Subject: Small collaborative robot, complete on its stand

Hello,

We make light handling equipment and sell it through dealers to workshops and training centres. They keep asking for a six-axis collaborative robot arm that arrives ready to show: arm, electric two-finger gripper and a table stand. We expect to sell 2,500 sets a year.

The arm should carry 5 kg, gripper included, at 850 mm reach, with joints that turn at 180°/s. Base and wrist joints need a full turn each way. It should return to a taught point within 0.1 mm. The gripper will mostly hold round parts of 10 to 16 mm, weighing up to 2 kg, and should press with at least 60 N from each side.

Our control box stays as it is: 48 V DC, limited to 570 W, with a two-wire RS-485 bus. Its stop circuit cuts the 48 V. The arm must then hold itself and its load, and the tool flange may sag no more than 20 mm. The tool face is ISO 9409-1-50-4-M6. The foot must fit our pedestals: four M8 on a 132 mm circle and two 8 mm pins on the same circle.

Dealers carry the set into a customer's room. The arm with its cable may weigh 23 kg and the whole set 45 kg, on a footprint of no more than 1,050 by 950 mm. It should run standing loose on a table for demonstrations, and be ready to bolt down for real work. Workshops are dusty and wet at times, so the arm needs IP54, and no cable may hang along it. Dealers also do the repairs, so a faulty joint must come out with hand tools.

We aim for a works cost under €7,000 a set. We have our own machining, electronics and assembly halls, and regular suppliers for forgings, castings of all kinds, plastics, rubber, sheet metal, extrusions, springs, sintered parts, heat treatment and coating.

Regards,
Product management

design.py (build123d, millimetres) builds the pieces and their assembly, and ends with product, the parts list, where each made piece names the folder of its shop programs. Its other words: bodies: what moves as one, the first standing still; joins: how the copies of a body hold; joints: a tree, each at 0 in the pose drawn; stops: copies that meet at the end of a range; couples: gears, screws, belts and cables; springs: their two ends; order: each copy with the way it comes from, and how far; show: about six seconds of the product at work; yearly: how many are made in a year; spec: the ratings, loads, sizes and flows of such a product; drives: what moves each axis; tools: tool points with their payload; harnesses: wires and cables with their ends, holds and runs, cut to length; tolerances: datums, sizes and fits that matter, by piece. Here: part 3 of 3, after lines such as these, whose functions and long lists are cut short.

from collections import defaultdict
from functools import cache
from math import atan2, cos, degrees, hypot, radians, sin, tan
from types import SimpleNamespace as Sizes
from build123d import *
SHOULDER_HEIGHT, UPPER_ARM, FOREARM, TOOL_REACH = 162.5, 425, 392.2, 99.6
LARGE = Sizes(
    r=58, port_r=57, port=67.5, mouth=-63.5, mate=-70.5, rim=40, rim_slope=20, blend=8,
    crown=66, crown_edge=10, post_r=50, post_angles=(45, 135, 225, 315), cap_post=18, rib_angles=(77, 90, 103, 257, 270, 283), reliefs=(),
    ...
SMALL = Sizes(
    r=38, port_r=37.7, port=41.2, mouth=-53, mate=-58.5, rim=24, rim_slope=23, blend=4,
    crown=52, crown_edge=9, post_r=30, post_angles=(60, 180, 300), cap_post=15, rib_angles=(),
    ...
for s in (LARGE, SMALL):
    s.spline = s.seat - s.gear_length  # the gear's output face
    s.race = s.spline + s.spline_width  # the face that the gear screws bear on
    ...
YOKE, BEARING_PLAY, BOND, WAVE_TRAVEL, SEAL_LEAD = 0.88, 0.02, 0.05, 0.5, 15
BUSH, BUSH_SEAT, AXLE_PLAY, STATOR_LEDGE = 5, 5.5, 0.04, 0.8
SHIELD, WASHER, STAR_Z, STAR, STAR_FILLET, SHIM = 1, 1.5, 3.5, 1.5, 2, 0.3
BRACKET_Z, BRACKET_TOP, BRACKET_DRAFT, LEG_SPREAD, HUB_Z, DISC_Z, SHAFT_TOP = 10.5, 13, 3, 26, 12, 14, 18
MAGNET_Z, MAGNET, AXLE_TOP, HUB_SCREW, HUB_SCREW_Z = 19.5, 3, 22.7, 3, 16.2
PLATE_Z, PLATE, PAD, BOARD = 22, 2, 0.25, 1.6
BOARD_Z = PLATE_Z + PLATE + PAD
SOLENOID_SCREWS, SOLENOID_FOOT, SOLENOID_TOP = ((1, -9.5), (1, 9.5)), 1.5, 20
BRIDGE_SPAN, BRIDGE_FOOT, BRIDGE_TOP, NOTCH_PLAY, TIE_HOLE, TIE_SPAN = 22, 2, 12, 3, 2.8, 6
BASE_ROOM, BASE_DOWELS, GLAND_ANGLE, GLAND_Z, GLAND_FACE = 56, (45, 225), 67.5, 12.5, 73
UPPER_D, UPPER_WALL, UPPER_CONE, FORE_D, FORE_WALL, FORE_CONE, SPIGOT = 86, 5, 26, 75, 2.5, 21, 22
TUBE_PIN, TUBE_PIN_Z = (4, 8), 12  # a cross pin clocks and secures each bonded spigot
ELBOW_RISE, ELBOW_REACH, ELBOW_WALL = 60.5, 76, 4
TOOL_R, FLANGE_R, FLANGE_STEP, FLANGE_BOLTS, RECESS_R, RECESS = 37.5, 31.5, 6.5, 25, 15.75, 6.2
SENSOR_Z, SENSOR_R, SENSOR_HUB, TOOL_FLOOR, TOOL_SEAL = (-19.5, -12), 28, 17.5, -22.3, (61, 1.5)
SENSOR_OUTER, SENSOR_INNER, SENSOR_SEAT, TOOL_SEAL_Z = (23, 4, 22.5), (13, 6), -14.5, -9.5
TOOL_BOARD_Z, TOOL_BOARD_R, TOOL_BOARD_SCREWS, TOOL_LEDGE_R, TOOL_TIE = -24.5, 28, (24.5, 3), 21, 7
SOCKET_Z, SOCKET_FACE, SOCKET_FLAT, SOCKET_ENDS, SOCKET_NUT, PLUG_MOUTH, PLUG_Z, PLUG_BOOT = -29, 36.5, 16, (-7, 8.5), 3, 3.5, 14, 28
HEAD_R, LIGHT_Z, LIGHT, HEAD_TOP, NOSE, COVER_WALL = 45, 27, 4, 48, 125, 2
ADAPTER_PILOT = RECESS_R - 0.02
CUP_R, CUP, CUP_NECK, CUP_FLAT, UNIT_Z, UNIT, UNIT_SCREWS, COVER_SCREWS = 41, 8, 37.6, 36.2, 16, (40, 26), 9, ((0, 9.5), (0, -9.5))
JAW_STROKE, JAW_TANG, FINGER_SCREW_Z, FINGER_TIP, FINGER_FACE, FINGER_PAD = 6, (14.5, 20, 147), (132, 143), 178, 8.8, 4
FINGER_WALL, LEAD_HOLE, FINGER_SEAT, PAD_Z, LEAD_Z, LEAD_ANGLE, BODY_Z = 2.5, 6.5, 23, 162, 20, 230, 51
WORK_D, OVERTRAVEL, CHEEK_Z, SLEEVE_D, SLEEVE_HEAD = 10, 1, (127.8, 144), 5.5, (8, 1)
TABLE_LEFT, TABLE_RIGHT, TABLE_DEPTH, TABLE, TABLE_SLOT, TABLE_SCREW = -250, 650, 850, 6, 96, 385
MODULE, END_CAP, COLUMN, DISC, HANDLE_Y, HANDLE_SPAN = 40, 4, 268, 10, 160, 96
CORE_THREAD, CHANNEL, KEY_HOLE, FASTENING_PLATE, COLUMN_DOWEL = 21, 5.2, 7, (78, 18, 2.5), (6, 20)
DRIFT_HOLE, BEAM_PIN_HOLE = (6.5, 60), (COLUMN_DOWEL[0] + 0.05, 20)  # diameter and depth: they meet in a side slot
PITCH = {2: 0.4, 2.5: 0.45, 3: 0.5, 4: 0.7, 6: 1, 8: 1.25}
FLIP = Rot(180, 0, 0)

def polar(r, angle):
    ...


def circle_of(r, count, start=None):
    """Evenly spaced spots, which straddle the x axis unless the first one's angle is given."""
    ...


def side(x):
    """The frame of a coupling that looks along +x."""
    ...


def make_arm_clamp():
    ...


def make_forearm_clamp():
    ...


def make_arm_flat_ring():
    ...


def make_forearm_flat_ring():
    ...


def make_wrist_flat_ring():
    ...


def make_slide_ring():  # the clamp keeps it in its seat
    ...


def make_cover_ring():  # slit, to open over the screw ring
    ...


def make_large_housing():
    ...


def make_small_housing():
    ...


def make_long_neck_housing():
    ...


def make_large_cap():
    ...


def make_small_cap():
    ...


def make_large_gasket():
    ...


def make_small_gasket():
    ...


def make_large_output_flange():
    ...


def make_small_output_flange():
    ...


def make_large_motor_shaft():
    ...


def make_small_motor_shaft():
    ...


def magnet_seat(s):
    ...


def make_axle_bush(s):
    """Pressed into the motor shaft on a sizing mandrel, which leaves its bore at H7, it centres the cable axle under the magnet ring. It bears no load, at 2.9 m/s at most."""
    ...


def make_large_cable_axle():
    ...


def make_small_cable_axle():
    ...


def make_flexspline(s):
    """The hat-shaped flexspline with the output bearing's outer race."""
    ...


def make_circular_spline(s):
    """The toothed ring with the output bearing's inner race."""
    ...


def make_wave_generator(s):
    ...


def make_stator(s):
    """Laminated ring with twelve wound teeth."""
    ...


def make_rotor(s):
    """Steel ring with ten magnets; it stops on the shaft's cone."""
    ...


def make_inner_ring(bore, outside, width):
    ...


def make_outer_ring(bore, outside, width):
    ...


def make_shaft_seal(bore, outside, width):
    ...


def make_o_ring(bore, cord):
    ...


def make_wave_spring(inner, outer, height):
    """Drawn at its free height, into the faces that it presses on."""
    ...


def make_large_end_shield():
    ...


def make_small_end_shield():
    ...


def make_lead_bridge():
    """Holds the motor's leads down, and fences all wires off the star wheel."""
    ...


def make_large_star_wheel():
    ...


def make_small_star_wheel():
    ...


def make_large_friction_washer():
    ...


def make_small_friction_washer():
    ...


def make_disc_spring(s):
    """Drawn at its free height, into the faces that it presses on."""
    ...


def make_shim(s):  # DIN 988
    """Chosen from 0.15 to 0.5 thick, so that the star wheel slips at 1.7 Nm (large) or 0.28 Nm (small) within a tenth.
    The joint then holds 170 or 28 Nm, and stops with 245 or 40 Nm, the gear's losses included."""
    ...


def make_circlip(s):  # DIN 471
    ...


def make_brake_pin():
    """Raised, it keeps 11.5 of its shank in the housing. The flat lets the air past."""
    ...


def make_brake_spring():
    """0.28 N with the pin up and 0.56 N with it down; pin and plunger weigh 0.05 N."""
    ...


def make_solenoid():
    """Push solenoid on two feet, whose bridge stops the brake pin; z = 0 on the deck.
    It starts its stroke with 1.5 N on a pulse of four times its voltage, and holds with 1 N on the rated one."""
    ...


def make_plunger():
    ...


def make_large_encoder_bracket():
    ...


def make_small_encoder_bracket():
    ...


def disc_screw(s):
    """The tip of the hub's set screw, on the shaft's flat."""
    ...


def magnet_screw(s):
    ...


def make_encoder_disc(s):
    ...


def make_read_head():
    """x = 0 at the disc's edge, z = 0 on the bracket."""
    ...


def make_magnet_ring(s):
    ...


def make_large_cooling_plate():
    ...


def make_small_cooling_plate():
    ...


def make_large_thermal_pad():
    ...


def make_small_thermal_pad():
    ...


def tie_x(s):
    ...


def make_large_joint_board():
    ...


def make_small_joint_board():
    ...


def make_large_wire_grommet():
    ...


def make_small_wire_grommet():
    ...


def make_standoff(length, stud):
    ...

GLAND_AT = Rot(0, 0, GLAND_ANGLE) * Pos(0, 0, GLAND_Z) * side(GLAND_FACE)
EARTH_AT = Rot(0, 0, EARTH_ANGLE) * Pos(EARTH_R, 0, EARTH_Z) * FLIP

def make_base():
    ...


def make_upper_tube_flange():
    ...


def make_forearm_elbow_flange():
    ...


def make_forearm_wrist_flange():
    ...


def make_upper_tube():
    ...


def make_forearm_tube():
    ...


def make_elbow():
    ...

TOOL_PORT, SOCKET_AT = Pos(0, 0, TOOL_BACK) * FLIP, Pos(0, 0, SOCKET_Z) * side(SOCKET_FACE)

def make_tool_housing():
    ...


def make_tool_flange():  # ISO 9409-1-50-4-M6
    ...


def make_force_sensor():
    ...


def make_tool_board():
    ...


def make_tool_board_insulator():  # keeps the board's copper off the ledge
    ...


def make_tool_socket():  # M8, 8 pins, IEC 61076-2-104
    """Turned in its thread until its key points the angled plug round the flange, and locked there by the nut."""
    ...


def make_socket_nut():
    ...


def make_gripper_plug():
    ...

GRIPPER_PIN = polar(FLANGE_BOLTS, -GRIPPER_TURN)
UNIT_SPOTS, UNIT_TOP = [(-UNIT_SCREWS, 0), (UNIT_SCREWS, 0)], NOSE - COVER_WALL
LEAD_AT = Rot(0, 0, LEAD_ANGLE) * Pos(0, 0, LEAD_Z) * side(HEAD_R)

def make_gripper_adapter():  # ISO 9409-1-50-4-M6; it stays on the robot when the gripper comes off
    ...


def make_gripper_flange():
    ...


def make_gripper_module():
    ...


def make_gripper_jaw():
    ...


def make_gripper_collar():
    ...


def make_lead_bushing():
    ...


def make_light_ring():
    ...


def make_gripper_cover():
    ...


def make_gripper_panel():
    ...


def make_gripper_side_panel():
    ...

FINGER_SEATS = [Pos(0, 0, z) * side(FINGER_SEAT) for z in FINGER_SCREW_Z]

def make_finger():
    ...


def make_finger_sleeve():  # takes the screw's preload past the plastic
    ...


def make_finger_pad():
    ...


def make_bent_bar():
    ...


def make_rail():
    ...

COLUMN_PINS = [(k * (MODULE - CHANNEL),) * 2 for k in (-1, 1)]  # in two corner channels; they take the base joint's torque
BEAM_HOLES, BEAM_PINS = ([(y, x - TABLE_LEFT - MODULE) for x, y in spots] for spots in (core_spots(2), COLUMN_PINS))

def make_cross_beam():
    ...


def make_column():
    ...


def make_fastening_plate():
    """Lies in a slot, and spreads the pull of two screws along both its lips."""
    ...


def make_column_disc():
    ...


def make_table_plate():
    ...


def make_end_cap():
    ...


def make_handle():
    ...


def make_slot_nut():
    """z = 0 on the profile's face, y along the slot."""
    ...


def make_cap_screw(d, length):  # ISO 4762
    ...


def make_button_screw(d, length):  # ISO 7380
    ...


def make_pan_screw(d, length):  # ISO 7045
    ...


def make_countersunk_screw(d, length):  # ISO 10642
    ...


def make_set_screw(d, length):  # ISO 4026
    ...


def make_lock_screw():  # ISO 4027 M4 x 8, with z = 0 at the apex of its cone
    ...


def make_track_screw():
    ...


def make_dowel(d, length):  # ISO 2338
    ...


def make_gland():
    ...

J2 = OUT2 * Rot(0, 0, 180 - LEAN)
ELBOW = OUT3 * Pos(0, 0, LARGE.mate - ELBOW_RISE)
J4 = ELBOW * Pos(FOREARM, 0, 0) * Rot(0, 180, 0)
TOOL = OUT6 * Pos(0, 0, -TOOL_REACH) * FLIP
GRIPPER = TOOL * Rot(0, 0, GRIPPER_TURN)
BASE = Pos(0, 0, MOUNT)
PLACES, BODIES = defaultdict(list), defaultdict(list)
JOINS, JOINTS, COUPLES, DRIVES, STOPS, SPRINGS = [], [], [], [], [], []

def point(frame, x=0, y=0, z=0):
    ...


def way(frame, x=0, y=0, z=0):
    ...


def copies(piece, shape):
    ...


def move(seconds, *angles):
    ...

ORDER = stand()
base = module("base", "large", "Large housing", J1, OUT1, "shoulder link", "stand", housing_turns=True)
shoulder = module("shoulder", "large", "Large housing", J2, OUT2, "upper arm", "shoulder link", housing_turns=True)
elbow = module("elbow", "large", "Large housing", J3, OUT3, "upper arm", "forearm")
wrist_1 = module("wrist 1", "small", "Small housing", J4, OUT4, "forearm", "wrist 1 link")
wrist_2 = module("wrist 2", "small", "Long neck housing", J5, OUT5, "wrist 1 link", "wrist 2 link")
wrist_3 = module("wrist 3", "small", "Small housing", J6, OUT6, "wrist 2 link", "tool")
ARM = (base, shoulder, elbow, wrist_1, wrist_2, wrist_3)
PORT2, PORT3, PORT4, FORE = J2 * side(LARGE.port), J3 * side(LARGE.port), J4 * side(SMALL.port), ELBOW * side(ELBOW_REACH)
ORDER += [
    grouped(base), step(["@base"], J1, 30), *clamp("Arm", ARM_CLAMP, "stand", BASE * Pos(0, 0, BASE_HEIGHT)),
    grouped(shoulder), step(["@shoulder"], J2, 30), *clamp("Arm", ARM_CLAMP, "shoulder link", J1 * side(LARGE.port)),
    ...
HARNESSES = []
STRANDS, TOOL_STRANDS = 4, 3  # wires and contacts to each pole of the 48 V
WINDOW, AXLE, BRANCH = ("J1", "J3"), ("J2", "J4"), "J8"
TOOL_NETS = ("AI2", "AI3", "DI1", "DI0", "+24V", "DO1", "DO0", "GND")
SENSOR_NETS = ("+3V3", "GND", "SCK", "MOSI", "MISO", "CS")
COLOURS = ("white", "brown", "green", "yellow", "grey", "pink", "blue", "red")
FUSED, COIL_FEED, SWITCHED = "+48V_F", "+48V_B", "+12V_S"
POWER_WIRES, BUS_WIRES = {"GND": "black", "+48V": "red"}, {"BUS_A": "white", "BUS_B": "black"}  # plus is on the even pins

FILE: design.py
MOTOR_WIRES, BRAKE_WIRES = {"U": "red", "V": "white", "W": "black"}, {COIL_FEED: "red", "BRAKE": "black"}
BOARD_TOP, WINDOW_RUN, TOOL_RUN = BOARD_Z + BOARD, 112, 7
WIRE_D = {"AWG24": 1, "AWG26": 0.87, "AWG28": 0.78}
TOOL_BOARD, SOCKET, GLAND, LEAD = TOOL * Pos(0, 0, TOOL_BOARD_Z - BOARD) * FLIP, TOOL * SOCKET_AT, BASE * GLAND_AT, GRIPPER * LEAD_AT
DRAPE = [[-285, 192, 70], [-235, 210, 119], [-108, 200, 158], [2, 170, 213], [48, 150, 290]]

# The motor's lane rises through the board's notch. brake: its socket, from the pin. arches: length and top (x, y, z) of each pair over the board
LARGE.leads = Sizes(motor=("AWG18", 9.2), phases="WVU", pitch=1.8, length=62, flat_length=27, motor_lane=48.5, motor_arch=(45, 4, 3), window_z=8, lane=(50, 5), brake=(2, 12),
                    arches={"J1": (34, 41, -24, 5), "J2": (26, 6, -6, 9), "J3": (45, 40, 24, 19), "J4": (50, 6, 13, 20), "J8": (47, -2, 10, 19)})
SMALL.leads = Sizes(motor=("AWG24", 1.3), phases="UVW", pitch=1.1, length=70, flat_length=20, motor_lane=31, motor_arch=(25, 0, 16), window_z=3, lane=(31, 4.5), brake=(-2.5, 10.5),
                    arches={"J1": (30, 25, -18, 14), "J2": (34, 4, -8, 17), "J3": (29, 25, 18, 13), "J4": (31, 1.5, 8, 15)})


def wires(colours, size, amps, first="a", second="b", skip=0, strands=1):
    return [[net, f"{first}.{k + skip}", f"{second}.{k}", f"{size} PTFE {colour}", round(amps / strands, 2)] for k, (net, colour) in enumerate([*dict(colours).items()] * strands, 1)]


def bundle(size, strands):
    """The diameter of so many pairs."""
    return WIRE_D[size] * max(2, 1.2 * (2 * strands) ** 0.5)


def harness(name, after, first, second, via, cover=None, **contents):
    run = ["a", *via, "b"]
    HARNESSES.append({"name": name.capitalize(), "after": after, "ends": {"a": first, "b": second}, "runs": [{"via": run, "cover": cover} if cover else run], **contents})


def lead(copy, frame, pitch):
    """Wires that leave a unit along the frame's x axis."""
    return {"on": copy, "by": "lead", "at": point(frame), "out": way(frame, x=1), "row": way(frame, y=1), "pitch": pitch}


def socket(board, ref, **more):
    return {"board": board, "ref": ref, **({"keyed": "red housing"} if ref == AXLE[0] else {}), **more}


def joint_leads(joint):
    """Motor, solenoid and read head, each up its notch to the board."""
    s, w, deck, head = joint.s, joint.s.leads, joint.deck, joint.deck * Rot(0, 0, joint.s.head_angle)
    motor, brake, encoder = (socket(joint.board, ref, after=joint.last) for ref in ("J5", "J6", "J7"))
    under_bridge = ((s.bridge_x - 1, -2.5), (w.motor_lane, 3), (w.motor_lane, PLATE_Z))
    harness(f"{joint.name} motor", joint.stator, lead(joint.stator, deck * Pos(YOKE * s.stator_r + 0.5, 0, -2.5), w.pitch), motor,
            [w.length, *(point(deck, x, 0, z) for x, z in under_bridge), over_board(joint, *w.motor_arch)], wires=wires({phase: MOTOR_WIRES[phase] for phase in w.phases}, *w.motor))
    harness(f"{joint.name} brake", joint.solenoid, lead(joint.solenoid, joint.brake * Pos(2.8, 3.2, SOLENOID_TOP) * Rot(0, -90, 0), 0.9), brake,
            [31, point(joint.brake, 2.8, 3.2, BOARD_TOP + 6), point(joint.brake, 1.5, 7, BOARD_TOP + 13)], wires=wires(BRAKE_WIRES, "AWG28", 0.17))
    harness(f"{joint.name} encoder", joint.head, lead(joint.head, head * Pos(s.disc_r + 8, 0, BRACKET_TOP + 3), 0.5), encoder,
            [w.flat_length, point(head, s.board_notch + 4.5, 0, PLATE_Z)], cables=[{"kind": "FFC 6-way 0.5 pitch", "from": "a", "to": "b", "amps": 0.05}])


def over_board(joint, x, y, z):
    return point(joint.deck, x, y, BOARD_TOP + z)


def arch(joint, ref):
    """The free run between a socket and its grommet or tie."""
    length, *top = joint.s.leads.arches[ref]
    return [length, over_board(joint, *top)]


def grommet(joint, ref):
    return {"by": joint.grommet, "at": over_board(joint, *joint.s.grommet[ref][:2], -0.5), "along": way(joint.f, z=1), "after": joint.grommet}


def tie(joint, hand, across, **more):
    """Holds a bundle down on the board, beside the notch."""
    return {"tie": joint.board, "at": over_board(joint, tie_x(joint.s), hand * joint.s.tie_y, across / 2 + 0.3), "along": way(joint.f, y=1), **more}


def down_axle(joint, hand, onward):
    """From the grommet down the cable axle; a pair keeps to its hand (-1 or 1) along y, and leaves on that hand of the frame onward."""
    s, (x, y, _) = joint.s, way(joint.f.inverse() * onward, y=1)
    high, low, turn = s.deck + AXLE_TOP, s.web + 2, degrees(atan2(-x, y))
    return [point(joint.f * Rot(0, 0, turn * k / 3), 0, hand * s.axle[0] / 5, high + (low - high) * k / 3) for k in (1, 2, 3)]


def up_window(joint, hand):
    """From the side port through the window, and up toward the board's notch."""
    w = joint.s.leads
    return [point(joint.f, joint.s.r - 2.5, 4 * hand, w.window_z), point(joint.deck, w.lane[0], hand * w.lane[1], BRIDGE_TOP + 2)]


def pairs(kind, hand, colours, gauges, lengths):
    """Two nets from each board to the next. gauges: size, amps and wires to a net of each; lengths: of each between its holds."""
    window, axle, runs = WINDOW[hand > 0], AXLE[hand > 0], zip(gauges, lengths)

    def pair(name, after, first, second, via, holds, size, amps, strands, fused=False, cover=None):
        nets = {f"{FUSED}>{net}" if net == "+48V" and fused else net: colour for net, colour in colours.items()}
        harness(f"{name} {kind}", after, first, second, via, "twisted" if strands == 1 else cover, wires=wires(nets, f"{size} flex", amps, strands=strands), holds=holds)

    def through(name, after, inner, ref, outer, between=(), **more):
        (size, amps, strands), length = next(runs)
        via = [*arch(inner, ref), "grommet", length, *down_axle(inner, hand, outer.f), *between, *up_window(outer, hand), "tie", *arch(outer, window)]
        holds = {"grommet": grommet(inner, ref), "tie": tie(outer, hand, bundle(size, strands))}
        pair(name, after, socket(inner.board, ref, **more), socket(outer.board, window), via, holds, size, amps, strands, fused=outer.s is SMALL)

    through("shoulder", "@shoulder", shoulder, axle, base)
    (size, amps, strands), length = next(runs)
    across = bundle(size, strands)
    wall = polar(UPPER_D / 2 - UPPER_WALL - 3 - across / 2, 75 * hand)
    holds = {f"tape {k}": {"by": "tape", "on": f"Upper tube flange-{k}", "at": point(port, *wall, UPPER_CONE + SPIGOT - 5), "along": way(PORT3, z=1)} for k, port in enumerate((PORT2, PORT3), 1)}
    holds |= {"tie 1": tie(shoulder, hand, across), "tie 2": tie(elbow, hand, across, after="@elbow")}
    via = [*arch(elbow, window), "tie 2", WINDOW_RUN, *up_window(elbow, hand)[::-1], "tape 2", length, point(J2, UPPER_ARM / 2, 0, 6 * hand),
           "tape 1", WINDOW_RUN, *up_window(shoulder, hand), "tie 1", *arch(shoulder, window)]
    pair("upper arm", "@upper tube", socket(elbow.board, window, after="@elbow"), socket(shoulder.board, window), via, holds, size, amps, strands, cover="twisted")
    bend = [point(ELBOW, 18, 4 * hand, 16), point(ELBOW, ELBOW_REACH, 4 * hand), point(J4, 70, 4 * hand)]
    through("forearm", "@wrist 1", elbow, BRANCH if hand < 0 else axle, wrist_1, bend)
    for inner, outer in ((wrist_1, wrist_2), (wrist_2, wrist_3)):
        through(outer.name, f"@{outer.name}", inner, axle, outer, fitted_in_place=hand < 0)
    (size, amps, strands), length = next(runs)
    holds = {"grommet": grommet(wrist_3, axle), "tie": {"tie": "Tool board-1", "at": point(TOOL_BOARD, 0, TOOL_TIE * hand, 1.8), "along": way(TOOL_BOARD, y=1)}}
    pair("tool", "Tool socket-1", socket(wrist_3.board, axle, fitted_in_place=hand < 0, after="@tool flange"), socket("Tool board-1", window),
         [*arch(wrist_3, axle), "grommet", length, *down_axle(wrist_3, hand, TOOL_BOARD), "tie", TOOL_RUN], holds, size, amps, strands, fused=True)


def tool_leads():
    harness("force sensor", "Tool board-1", lead("Force sensor-1", TOOL * Pos(0, 0, SENSOR_Z[0]) * side(0), 0.8), socket("Tool board-1", "J5", fitted_in_place=True),
            [18, point(TOOL_BOARD, -2, 0, 1)], wires=wires(zip(SENSOR_NETS, COLOURS), "AWG30", 0.05))
    harness("tool socket", "Tool socket-1", lead("Tool socket-1", SOCKET * Pos(0, 0, SOCKET_ENDS[0]) * side(0), 0.8), socket("Tool board-1", "J4", fitted_in_place=True),
            [15], wires=wires(zip(TOOL_NETS, COLOURS), "AWG28", 0.6))
    plug = {"on": "Tool socket-1", "drawn": "Gripper plug-1", "by": "M8 8", "at": point(SOCKET, 0, PLUG_BOOT, PLUG_Z), "out": way(SOCKET, y=1), "after": "Gripper plug-1"}
    pads = {"on": "Gripper module-1", "by": "solder", "at": point(LEAD, z=17 - HEAD_R), "out": way(LEAD, z=1)}
    used = [[net, str(k + 2), str(k), colour, 0.2] for k, (net, colour) in enumerate(zip(TOOL_NETS[2:], COLOURS[2:]), 1)]
    harness("gripper cable", "Lead bushing-1", plug, pads, [120, point(TOOL, 42, 58, -21), point(TOOL, 14, 70, 8), "bushing", 26],
            holds={"bushing": {"by": "Lead bushing-1", "at": point(LEAD, z=-0.75), "along": way(LEAD, z=-1)}},
            cables=[{"kind": "6x0.14 robot cable", "d": 4.4, "from": "a", "to": "b", "cores": used}])

def base_cable():
    """Over the table to the gland; inside the base, the earth goes to its screw, each 48 V core meets its fine wires in an insulated crimp of its own, and these and the bus go up the cable axle."""
    earth, amps, room = BASE * EARTH_AT, 11.9, BASE * Rot(0, 0, GLAND_ANGLE)
    ends = {"box": {"by": "open", "at": [-310, 160, 6], "out": [0.3, 0.4, 0.87]},
            "strip": {"by": "strip", "at": point(GLAND, z=-26), "along": way(GLAND, z=-1)},
            "earth": {"on": "Earth screw-1", "by": "ring M4", "at": point(earth), "out": way(earth, x=-1), "row": way(earth, z=1), "fitted_in_place": True},
            "splice": {"by": "splice", "at": point(GLAND, 0, -8, -55), "along": way(GLAND, z=-1), "row": way(GLAND, y=1), "pitch": 4},
            **{ref: socket(base.board, ref, fitted_in_place=True, after="@base") for ref in AXLE}}
    power, bus = ([ref, *arch(base, ref), f"grommet {ref}", length, *down_axle(base, hand, GLAND)] for hand, ref, length in zip((-1, 1), AXLE, (205, 225)))
    risers = [["strip", 32, "splice"], [*power, point(room, -6, -6, 32), "splice"], {"via": [*bus, point(room, 14, 6, 32), "strip"], "cover": "twisted"}]
    fine = [[net, f"splice.{k % 2 + 1}", *rest] for k, (net, _, *rest) in enumerate(wires(POWER_WIRES, "AWG24 flex", amps, second=AXLE[0], strands=STRANDS))]
    inside = [["GND", "1", "1", "black", amps], ["+48V", "2", "2", "red", amps], ["BUS_A", "3", "3", "white 0.13 mm2", 0.05], ["BUS_B", "4", "4", "black 0.13 mm2", 0.05], ["PE", "5", "5", "green-yellow", 0]]
    HARNESSES.append({
        "name": "Base cable", "after": "Earth screw-1", "ends": ends,
        "holds": {"gland": {"by": "Cable gland-1", "at": point(GLAND, z=10), "along": way(GLAND, z=-1)}, **{f"grommet {ref}": grommet(base, ref) for ref in AXLE}},
        "runs": [["box", 655, *DRAPE, "gland", 36, "strip"], ["strip", 95, "earth"], *risers],
        "cables": [{"kind": "5x1.35 screened cable", "d": 9, "from": "box", "to": "strip", "cores": inside}],
        "wires": [*wires(POWER_WIRES, "AWG16 flex", amps, "strip", "splice"), *fine, *wires(BUS_WIRES, "AWG26 flex", 0.05, "strip", AXLE[1], 2),
                  *wires({"PE": "green-yellow"}, "AWG16 flex", 0, "strip", "earth", 4)]})


for joint in ARM:
    joint_leads(joint)
pairs("power", -1, POWER_WIRES, [("AWG24", 11.9, STRANDS), ("AWG24", 11.9, STRANDS), ("AWG26", 4.5, STRANDS), ("AWG28", 3.1, STRANDS), ("AWG28", 1.7, STRANDS), ("AWG28", 0.4, TOOL_STRANDS)],
      (175, 215, 555, 150, 127, 108))
pairs("bus", 1, BUS_WIRES, [("AWG26", 0.05, 1)] * 3 + [("AWG28", 0.05, 1)] * 3, (175, 213, 550, 150, 125, 107))
tool_leads()
base_cable()

# Pieces

GREY, BLUE, NAVY, WHITE, BRIGHT = "#6e6e6a paint", "#7fb0cf plastic", "#1f2c4f plastic", "#e4e4de plastic", "aluminium"
WROUGHT, CAST, DIE_CAST = "aluminium 6061-T6", "aluminium A356", "aluminium A380"


def made(material, finish, *names, **more):
    return {name: {"folder": name.lower().replace(" ", "_"), "material": material, "finish": finish, **more} for name in names}


def both(*names):
    return [f"{kind} {name}" for name in names for kind in ("Large", "Small")]


def thread(male, d, start, end, spots=((0, 0),), pitch=None):
    return [{"male": male, "d": d, "pitch": pitch or PITCH[d], "from": [x, y, start], "to": [x, y, end]} for x, y in spots]


def cross_thread(d, frames, start, end):
    return [{"male": False, "d": d, "pitch": PITCH[d], "from": point(at, z=start), "to": point(at, z=end)} for at in frames]


def bought(name, grams, finish="steel", material="steel", **more):
    return {"bought": name, "grams": grams, "finish": finish, "material": material, **more}


def standoff(length, stud):
    """Of aluminium, which leads the cooling plate's heat into the housing: 6 K/W each."""
    return bought(f"aluminium hexagon standoff M3 x {length}, male and female", 0.055 * length, BRIGHT, "aluminium", threads=thread(True, 3, 0, -stud) + thread(False, 3, length, length - 8))


def module_parts(kind, s, gear, motor, rear, front, grams):
    gear = f"strain wave reducer {gear}, hollow, with crossed roller output bearing"
    return {f"{kind} {name}": part for name, part in {
        "flexspline": bought(gear, 0.46 * grams[0], "blackened steel"),
        "circular spline": bought(gear, 0.45 * grams[0], threads=thread(False, s.screw, s.spline, s.spline + 3.5 * s.screw, circle_of(*s.spline_holes))),
        "wave generator": bought(gear, 0.09 * grams[0]),
        "stator": bought(f"frameless servo motor 48 V {motor}", grams[1], "copper"),
        "rotor": bought(f"frameless servo motor 48 V {motor}", grams[2], "blackened steel"),
        "rear outer ring": rear, "rear inner ring": rear, "front outer ring": front, "front inner ring": front,
        "shaft seal": bought("radial shaft seal {} x {} x {} NBR".format(*s.seal), s.seal[2], "black rubber", "rubber NBR"),
        "output seal": bought("radial shaft seal {} x {} x {} NBR, light lip without a spring".format(*s.lip_seal), s.lip_seal[0] / 8, "black rubber", "rubber NBR"),
        "axle bush": bought(f"oil-filled sintered bronze bush {s.axle[1]} x {s.bush} x {BUSH}, bore H7 after pressing", (s.bush ** 2 - s.axle[1] ** 2) / 40, "bronze", "sintered bronze"),
        "bearing spring": bought(f"wave spring washer for a {s.front[1]} mm bore, {s.preload + WAVE_TRAVEL:g} high", s.front[1] / 60, material="spring steel", flexible=True),
        "disc spring": bought(f"disc spring {2 * s.washer_r - 1:g} x {s.brake_seat + 0.2:g} x {s.disc_spring.thickness}", s.washer_r * s.disc_spring.thickness / 6, material="spring steel", flexible=True),
        "brake shim": bought(f"shim washer DIN 988 {s.brake_seat} x {s.shim} x {SHIM}", s.shim / 40),
        "circlip": bought(f"circlip DIN 471 {s.brake_seat} x {s.clip.thickness}", s.washer_r / 10, "blackened steel", "spring steel", flexible=True),
        "encoder disc": bought(f"optical encoder disc {2 * s.disc_r} mm, 1000 lines, on a set-screw hub", s.disc_r / 3, "chrome", "aluminium", threads=cross_thread(2, [disc_screw(s)], 0.2, 2.8)),
        "magnet ring": bought(f"absolute encoder magnet ring {2 * s.magnet_r} mm, on a set-screw hub", s.magnet_r / 2, "blackened steel", threads=cross_thread(2, [magnet_screw(s)], 0, s.magnet_r - magnet_seat(s))),
        "gear screw": {"bought": f"ISO4762 M{s.screw}x{s.gear_screw}"},
        "output screw": {"bought": f"ISO4762 M{s.screw}x{s.spline_screw}"},
        "cap standoff": standoff(s.cap_post, 8),
    }.items()}


SOLENOID, GRIPPER_UNIT = "push solenoid 12 V 2 W, conical pole, 3 mm stroke, for pulses of four times its voltage", "electric parallel gripper actuator size 40, 24 V 5 W, 140 N, 6 mm a jaw, self-locking without current"
PIECES = {
    **made(CAST, GREY, *both("housing"), "Long neck housing", "Elbow"),  # heat-treated to T6 before machining
    **made("PC-ABS", BLUE, *both("cap")),
    **made("foam", "black rubber", *both("gasket")),  # closed-cell EPDM
    **made("rubber NBR", "black rubber", "Arm flat ring", "Forearm flat ring", "Wrist flat ring", "Finger pad", *both("wire grommet")),
    **made("PET", "white plastic", "Tool board insulator"),
    **made("PTFE", "white plastic", "Slide ring"),
    **made("PTFE", "white plastic", "Cover ring", flexible=True),
    **made(WROUGHT, BRIGHT, *both("output flange"), "Base", "Upper tube", "Upper tube flange", "Forearm tube", "Forearm elbow flange", "Forearm wrist flange",
           "Tool housing", "Tool flange", "Gripper adapter", "Gripper flange", "Column disc"),
    **made("steel C45", "steel", *both("motor shaft")),
    **made("free-cutting steel 11SMnPb30", "blackened steel", *both("cable axle")),
    **made("alloy steel 42CrMo4", "blackened steel", "Brake pin", "Arm clamp", "Forearm clamp"),
    **made("aluminium 5052-H32", BRIGHT, *both("end shield", "cooling plate")),
    **made("spring steel", "steel", *both("star wheel")),
    **made("sintered bronze", "bronze", *both("friction washer")),
    **made("spring steel", "steel", "Brake spring"),
    **made(DIE_CAST, BRIGHT, *both("encoder bracket")),
    **made("PA6-GF30", "black plastic", "Lead bridge"),
    **made("silicone", "grey rubber", *both("thermal pad")),  # hard silicone on glass cloth, which bears the standoffs' clamping
    **made("FR4", "green plastic", *both("joint board"), "Tool board"),
    **made("PC-ABS", NAVY, "Gripper collar", "Gripper cover"),
    **made("PC-ABS", WHITE, "Gripper panel", "Gripper side panel"),
    **made("PA6-GF30", WHITE, "Finger"),
    **made("PC", "#9aa5a8 plastic", "Light ring"),
    **made("aluminium 6063-T6", BRIGHT, "Rail", "Cross beam", "Column"),
    **made("mild steel S235", "zinc steel", "Fastening plate"),
    **made("phenolic laminate", "#e6e6dc plastic", "Table plate"),
    # All four sizes of ball bearing are sealed (2RS)
    **module_parts("Large", LARGE, "size 25, 100:1", "490 W, 76 x 19, 1.55 Nm", bought("ball bearing 6806-2RS, 30 x 42 x 7", 13), {"bought": "BEARING 6805"}, (1310, 420, 135)),
    **module_parts("Small", SMALL, "size 14, 100:1", "65 W, 44 x 10, 0.2 Nm", {"bought": "BEARING 6803"}, {"bought": "BEARING 6802"}, (410, 90, 24)),
    "Brake solenoid": bought(SOLENOID, 11, "zinc steel"),
    "Solenoid plunger": bought(SOLENOID, 1.5),
    "Read head": bought("optical encoder read head 3.3 V, with a flat lead", 2, "white plastic", "FR4"),
    "Board standoff": standoff(PLATE_Z, 6),
    "Track screw": bought("hexagon screw M3 x 8 with a captive washer, A2", 1, "stainless steel", threads=thread(True, 3, 0, -7.5)),
    "Force sensor": bought("six-axis force and torque sensor 3.3 V, 56 x 7.5", 50, BRIGHT, "aluminium", threads=thread(False, 3, SENSOR_Z[0], SENSOR_Z[0] + 6.5, circle_of(*SENSOR_INNER))),
    "Tool socket": bought("M8 panel socket, 8 pins, sealed, positionable, with leads", 4, "chrome", "brass", threads=thread(True, 8, *SOCKET_ENDS, pitch=1)),
    "Socket nut": bought("sealing lock nut M8 x 1, 10 across flats", 1, "chrome", "brass", threads=thread(False, 8, 0, SOCKET_NUT, pitch=1)),
    "Gripper plug": bought("angled M8 plug, 8 pins, moulded on its cable", 8, "#3f8a4a plastic", "TPU", threads=thread(False, 8, PLUG_MOUTH, SOCKET_ENDS[1], pitch=1)),
    "Lead bushing": bought("strain relief bushing for a 4.4 mm cable", 0.3, "black rubber", "TPE"),
    "Gripper module": bought(GRIPPER_UNIT, 300, BRIGHT, "aluminium", threads=thread(False, 4, UNIT_Z, UNIT_Z + 10, UNIT_SPOTS) + thread(False, 3, UNIT_TOP, UNIT_TOP - 8, COVER_SCREWS)),
    "Gripper jaw": bought(GRIPPER_UNIT, 18, "blackened steel", threads=cross_thread(4, FINGER_SEATS, JAW_TANG[1] - FINGER_SEAT, JAW_TANG[0] - FINGER_SEAT)),
    "Finger sleeve": bought("headed compression limiter for M4, 5.5 x 4", 0.5, "brass", "brass"),
    "Lock screw": bought("cone point set screw ISO 4027 M4 x 8", 0.5, "blackened steel", threads=thread(True, 4, 8.5, 2)),
    "Bent bar": bought("bent bar 10 mm, the work", 9, NAVY, "ABS", prop=True),
    "End cap": bought("end cap for a 40 x 80 slot 8 profile", 10, "black plastic", "PA6"),
    "Handle": bought("bridge handle, 96 centres", 40, "black plastic", "PA6"),
    "Slot nut": bought("slot 8 nut M6", 10, "zinc steel", threads=thread(False, 6, -2.5, -11)),
    "Cable gland": {"bought": "GLAND M16", "finish": "black plastic"},
    "Table screw": {"bought": "ISO10642 M6x16", "finish": "zinc steel"},
    # All screws of arm and gripper are set with thread locker. Nm: base and profiles 20, tool 8, gear and sensor M4 3, clamps and fingers 2.4, M3 in metal 1.3, standoffs 0.4, caps 0.2, hubs 0.05
    **{name: {"bought": standard} for name, standard in {
        "Deck screw": "ISO7045 M2x6", "Bridge screw": "ISO7045 M2x8", "Bracket screw": "ISO4762 M2.5x20", "Cap screw": "ISO7045 M3x8", "Clamp screw": "ISO4762 M4x12",
        "Finger screw": "ISO4762 M4x8", "Sensor screw": "ISO4762 M4x10", "Module screw": "ISO4762 M4x12", "Button screw": "ISO7380 M3x8", "Tool board screw": "ISO7045 M2.5x6", "M6 screw": "ISO4762 M6x16",
        "Profile screw": "ISO7380 M8x25", "Column dowel": "ISO2338 {}x{}".format(*COLUMN_DOWEL), "Disc screw": "ISO10642 M8x25", "Base screw": "ISO4762 M8x20",
        "Adapter screw": "ISO4762 M6x12", "Hub screw": f"ISO4026 M2x{HUB_SCREW}", "Tube pin": "ISO2338 {}x{}".format(*TUBE_PIN),
        "Earth screw": "ISO4762 M4x8", "Base dowel": "ISO2338 8x16", "Tool dowel": "ISO2338 6x20", "Sensor dowel": "ISO2338 3x6", "Tool seal": "ORING {}x{}".format(*TOOL_SEAL)}.items()},
}

# Dowel holes are held closer than the general tolerance, and gauged on every piece; zones of position by their diameter
COLUMN_PIN_ZONE, TOOL_PIN_ZONE = 0.06, 0.02


def doweled(seat, zone, *fits):
    """A point on the face that a piece seats on, and the two round fits that locate it there: point, diameter and band."""
    return {"general": "ISO 2768-mK", "datums": [seat, *(at for at, _, _ in fits)], "features": [{"at": at, "d": d, "size": size, "position": zone} for at, d, size in fits]}


TOLERANCES = {
    "Column": doweled([0, MODULE - 1.5, 0], COLUMN_PIN_ZONE, *(([x, y, 2], COLUMN_DOWEL[0], "H7") for x, y in COLUMN_PINS)),
    "Cross beam": doweled([-MODULE, 0, -TABLE_LEFT - MODULE], COLUMN_PIN_ZONE, *(([2 - MODULE, y, z], BEAM_PIN_HOLE[0], "H7") for y, z in BEAM_PINS)),
    "Tool flange": doweled([0, FLANGE_BOLTS, 0], TOOL_PIN_ZONE, ([0, 0, -2], 2 * RECESS_R, "H7"), ([FLANGE_BOLTS, 0, -2], 6, "H7")),  # ISO 9409-1-50-4-M6
    "Gripper adapter": doweled([*polar(FLANGE_BOLTS, 45), 0], TOOL_PIN_ZONE, ([0, 0, -2], 2 * ADAPTER_PILOT, "h7"), ([*GRIPPER_PIN, 2], 6, "H7")),
}

if __name__ == "__main__":
    assembly = Compound(children=[
        *copies("Cross beam", make_cross_beam()),  # Cross beam
        *copies("Column", make_column()),  # Column
        *copies("Column dowel", make_dowel(*COLUMN_DOWEL)),  # Column dowel
        *copies("Fastening plate", make_fastening_plate()),  # Fastening plate
        *copies("Profile screw", make_button_screw(8, 25)),  # Profile screw
        *copies("Rail", make_rail()),  # Rail
        *copies("Slot nut", make_slot_nut()),  # Slot nut
        *copies("Handle", make_handle()),  # Handle
        *copies("M6 screw", make_cap_screw(6, 16)),  # M6 screw
        *copies("End cap", make_end_cap()),  # End cap
        *copies("Column disc", make_column_disc()),  # Column disc
        *copies("Table plate", make_table_plate()),  # Table plate
        *copies("Table screw", make_countersunk_screw(6, 16)),  # Table screw
        *copies("Disc screw", make_countersunk_screw(8, 25)),  # Disc screw
        *copies("Base dowel", make_dowel(8, 16)),  # Base dowel
        *copies("Base", make_base()),  # Base
        *copies("Cable gland", make_gland()),  # Cable gland
        *copies("Earth screw", make_cap_screw(4, 8)),  # Earth screw
        *copies("Base screw", make_cap_screw(8, 20)),  # Base screw
        *copies("Large housing", make_large_housing()),  # Large housing
        *copies("Large motor shaft", make_large_motor_shaft()),  # Large motor shaft
        *copies("Large stator", make_stator(LARGE)),  # Large stator
        *copies("Large rotor", make_rotor(LARGE)),  # Large rotor
        *copies("Large output flange", make_large_output_flange()),  # Large output flange
        *copies("Large cable axle", make_large_cable_axle()),  # Large cable axle
        *copies("Large axle bush", make_axle_bush(LARGE)),  # Large axle bush
        *copies("Large rear outer ring", make_outer_ring(*LARGE.rear)),  # Large rear outer ring
        *copies("Large rear inner ring", make_inner_ring(*LARGE.rear)),  # Large rear inner ring
        *copies("Large front outer ring", make_outer_ring(*LARGE.front)),  # Large front outer ring
        *copies("Large front inner ring", make_inner_ring(*LARGE.front)),  # Large front inner ring
        *copies("Large flexspline", make_flexspline(LARGE)),  # Large flexspline
        *copies("Large circular spline", make_circular_spline(LARGE)),  # Large circular spline
        *copies("Large wave generator", make_wave_generator(LARGE)),  # Large wave generator
        *copies("Brake spring", make_brake_spring()),  # Brake spring
        *copies("Brake pin", make_brake_pin()),  # Brake pin
        *copies("Brake solenoid", make_solenoid()),  # Brake solenoid
        *copies("Solenoid plunger", make_plunger()),  # Solenoid plunger
        *copies("Large friction washer", make_large_friction_washer()),  # Large friction washer
        *copies("Large star wheel", make_large_star_wheel()),  # Large star wheel
        *copies("Lead bridge", make_lead_bridge()),  # Lead bridge
        *copies("Read head", make_read_head()),  # Read head
        *copies("Large joint board", make_large_joint_board()),  # Large joint board
        *copies("Large cap standoff", make_standoff(LARGE.cap_post, 8)),  # Large cap standoff
        *copies("Large shaft seal", make_shaft_seal(*LARGE.seal)),  # Large shaft seal
        *copies("Large end shield", make_large_end_shield()),  # Large end shield
        *copies("Deck screw", make_pan_screw(2, 6)),  # Deck screw
        *copies("Bridge screw", make_pan_screw(2, 8)),  # Bridge screw
        *copies("Large gear screw", make_cap_screw(4, 30)),  # Large gear screw
        *copies("Large bearing spring", make_wave_spring(LARGE.front[1] / 2 - 2.2, LARGE.front[1] / 2 - 0.3, LARGE.preload)),  # Large bearing spring
        *copies("Large output seal", make_shaft_seal(*LARGE.lip_seal)),  # Large output seal
        *copies("Large output screw", make_cap_screw(4, 20)),  # Large output screw
        *copies("Large disc spring", make_disc_spring(LARGE)),  # Large disc spring
        *copies("Large circlip", make_circlip(LARGE)),  # Large circlip
        *copies("Large brake shim", make_shim(LARGE)),  # Large brake shim
        *copies("Large encoder bracket", make_large_encoder_bracket()),  # Large encoder bracket
        *copies("Bracket screw", make_cap_screw(2.5, 20)),  # Bracket screw
        *copies("Large encoder disc", make_encoder_disc(LARGE)),  # Large encoder disc
        *copies("Large magnet ring", make_magnet_ring(LARGE)),  # Large magnet ring
        *copies("Hub screw", make_set_screw(2, HUB_SCREW)),  # Hub screw
        *copies("Board standoff", make_standoff(PLATE_Z, 6)),  # Board standoff
        *copies("Large cooling plate", make_large_cooling_plate()),  # Large cooling plate
        *copies("Large thermal pad", make_large_thermal_pad()),  # Large thermal pad
        *copies("Large wire grommet", make_large_wire_grommet()),  # Large wire grommet
        *copies("Slide ring", make_slide_ring()),  # Slide ring
        *copies("Large gasket", make_large_gasket()),  # Large gasket
        *copies("Large cap", make_large_cap()),  # Large cap
        *copies("Cap screw", make_pan_screw(3, 8)),  # Cap screw
        *copies("Small housing", make_small_housing()),  # Small housing
        *copies("Small motor shaft", make_small_motor_shaft()),  # Small motor shaft
        *copies("Small stator", make_stator(SMALL)),  # Small stator
        *copies("Small rotor", make_rotor(SMALL)),  # Small rotor
        *copies("Small output flange", make_small_output_flange()),  # Small output flange
        *copies("Small cable axle", make_small_cable_axle()),  # Small cable axle
        *copies("Small axle bush", make_axle_bush(SMALL)),  # Small axle bush
        *copies("Small rear outer ring", make_outer_ring(*SMALL.rear)),  # Small rear outer ring
        *copies("Small rear inner ring", make_inner_ring(*SMALL.rear)),  # Small rear inner ring
        *copies("Small front outer ring", make_outer_ring(*SMALL.front)),  # Small front outer ring
        *copies("Small front inner ring", make_inner_ring(*SMALL.front)),  # Small front inner ring
        *copies("Small flexspline", make_flexspline(SMALL)),  # Small flexspline
        *copies("Small circular spline", make_circular_spline(SMALL)),  # Small circular spline
        *copies("Small wave generator", make_wave_generator(SMALL)),  # Small wave generator
        *copies("Small friction washer", make_small_friction_washer()),  # Small friction washer
        *copies("Small star wheel", make_small_star_wheel()),  # Small star wheel
        *copies("Small joint board", make_small_joint_board()),  # Small joint board
        *copies("Small cap standoff", make_standoff(SMALL.cap_post, 8)),  # Small cap standoff
        *copies("Small shaft seal", make_shaft_seal(*SMALL.seal)),  # Small shaft seal
        *copies("Small end shield", make_small_end_shield()),  # Small end shield
        *copies("Small gear screw", make_cap_screw(3, 22)),  # Small gear screw
        *copies("Small bearing spring", make_wave_spring(SMALL.front[1] / 2 - 2.2, SMALL.front[1] / 2 - 0.3, SMALL.preload)),  # Small bearing spring
        *copies("Small output seal", make_shaft_seal(*SMALL.lip_seal)),  # Small output seal
        *copies("Small output screw", make_cap_screw(3, 16)),  # Small output screw
        *copies("Small disc spring", make_disc_spring(SMALL)),  # Small disc spring
        *copies("Small circlip", make_circlip(SMALL)),  # Small circlip
        *copies("Small brake shim", make_shim(SMALL)),  # Small brake shim
        *copies("Small encoder bracket", make_small_encoder_bracket()),  # Small encoder bracket
        *copies("Small encoder disc", make_encoder_disc(SMALL)),  # Small encoder disc
        *copies("Small magnet ring", make_magnet_ring(SMALL)),  # Small magnet ring
        *copies("Small cooling plate", make_small_cooling_plate()),  # Small cooling plate
        *copies("Small thermal pad", make_small_thermal_pad()),  # Small thermal pad
        *copies("Small wire grommet", make_small_wire_grommet()),  # Small wire grommet
        *copies("Small gasket", make_small_gasket()),  # Small gasket
        *copies("Small cap", make_small_cap()),  # Small cap
        *copies("Long neck housing", make_long_neck_housing()),  # Long neck housing
        *copies("Arm clamp", make_arm_clamp()),  # Arm clamp
        *copies("Clamp screw", make_cap_screw(4, 12)),  # Clamp screw
        *copies("Arm flat ring", make_arm_flat_ring()),  # Arm flat ring
        *copies("Upper tube", make_upper_tube()),  # Upper tube
        *copies("Upper tube flange", make_upper_tube_flange()),  # Upper tube flange
        *copies("Tube pin", make_dowel(*TUBE_PIN)),  # Tube pin
        *copies("Elbow", make_elbow()),  # Elbow
        *copies("Forearm tube", make_forearm_tube()),  # Forearm tube
        *copies("Forearm elbow flange", make_forearm_elbow_flange()),  # Forearm elbow flange
        *copies("Forearm wrist flange", make_forearm_wrist_flange()),  # Forearm wrist flange
        *copies("Forearm clamp", make_forearm_clamp()),  # Forearm clamp
        *copies("Forearm flat ring", make_forearm_flat_ring()),  # Forearm flat ring
        *copies("Track screw", make_track_screw()),  # Track screw
        *copies("Cover ring", make_cover_ring()),  # Cover ring
        *copies("Wrist flat ring", make_wrist_flat_ring()),  # Wrist flat ring
        *copies("Force sensor", make_force_sensor()),  # Force sensor
        *copies("Tool flange", make_tool_flange()),  # Tool flange
        *copies("Tool seal", make_o_ring(*TOOL_SEAL)),  # Tool seal
        *copies("Sensor dowel", make_dowel(3, 6)),  # Sensor dowel
        *copies("Sensor screw", make_cap_screw(4, 10)),  # Sensor screw
        *copies("Tool housing", make_tool_housing()),  # Tool housing
        *copies("Button screw", make_button_screw(3, 8)),  # Button screw
        *copies("Tool board", make_tool_board()),  # Tool board
        *copies("Tool board insulator", make_tool_board_insulator()),  # Tool board insulator
        *copies("Tool board screw", make_pan_screw(2.5, 6)),  # Tool board screw
        *copies("Tool socket", make_tool_socket()),  # Tool socket
        *copies("Socket nut", make_socket_nut()),  # Socket nut
        *copies("Gripper adapter", make_gripper_adapter()),  # Gripper adapter
        *copies("Adapter screw", make_cap_screw(6, 12)),  # Adapter screw
        *copies("Lock screw", make_lock_screw()),  # Lock screw
        *copies("Gripper flange", make_gripper_flange()),  # Gripper flange
        *copies("Gripper module", make_gripper_module()),  # Gripper module
        *copies("Gripper cover", make_gripper_cover()),  # Gripper cover
        *copies("Gripper jaw", make_gripper_jaw()),  # Gripper jaw
        *copies("Module screw", make_cap_screw(4, 12)),  # Module screw
        *copies("Tool dowel", make_dowel(6, 20)),  # Tool dowel
        *copies("Gripper collar", make_gripper_collar()),  # Gripper collar
        *copies("Lead bushing", make_lead_bushing()),  # Lead bushing
        *copies("Gripper plug", make_gripper_plug()),  # Gripper plug
        *copies("Light ring", make_light_ring()),  # Light ring
        *copies("Finger", make_finger()),  # Finger
        *copies("Gripper panel", make_gripper_panel()),  # Gripper panel
        *copies("Gripper side panel", make_gripper_side_panel()),  # Gripper side panel
        *copies("Finger pad", make_finger_pad()),  # Finger pad
        *copies("Finger sleeve", make_finger_sleeve()),  # Finger sleeve
        *copies("Finger screw", make_cap_screw(4, 8)),  # Finger screw
        *copies("Bent bar", make_bent_bar()),  # Bent bar
    ])

product = {
    "name": "Six-axis collaborative robot arm, 5 kg, with gripper and stand",
    "yearly": 2500,
    "pieces": PIECES,
    "bodies": BODIES,
    "joins": JOINS,
    "joints": JOINTS,
    "stops": STOPS,
    "springs": SPRINGS,
    "couples": COUPLES,
    "drives": DRIVES,
    # The wrist carries the 5 kg with their centre up to 75 from the flange; at the finger pads, 2.5 kg beside the gripper
    "tools": [{"on": "Tool flange-1", "at": point(TOOL), "payload_kg": 5}],
    "harnesses": HARNESSES,
    "tolerances": TOLERANCES,
    "order": ORDER,
    "show": [
        move(1.2, 1.5, -23.5, 19, 39.5, 35.5, 23),
        move(0.6, 1.5, -34.5, 21, 30.5, 35.5, 23),
        *({"move": {"left finger": gap, "right finger": gap}, "seconds": 0.3} for gap in (JAW_STROKE - OVERTRAVEL, 0)),
        move(0.6, 1.5, -23.5, 19, 39.5, 35.5, 23),
        move(1.5, 71.5, -15, 0, 29.5, 35.5, 223),
        move(0.6, 71.5, -28, 2.5, 18.5, 35.5, 223),
        move(1.7, 0, 0, 0, 0, 0, 0),
    ],
    # 20.6 kg of arm with its whole cable and 0.9 of gripper; the stand's 19 kg is an estimate
    "spec": {"grams": 40500, "volts": 48, "watts": 570, "ip": 54, "mates": [["Tool flange-1", "PCD 50"], ["Base-1", "PCD 132"]]},
}
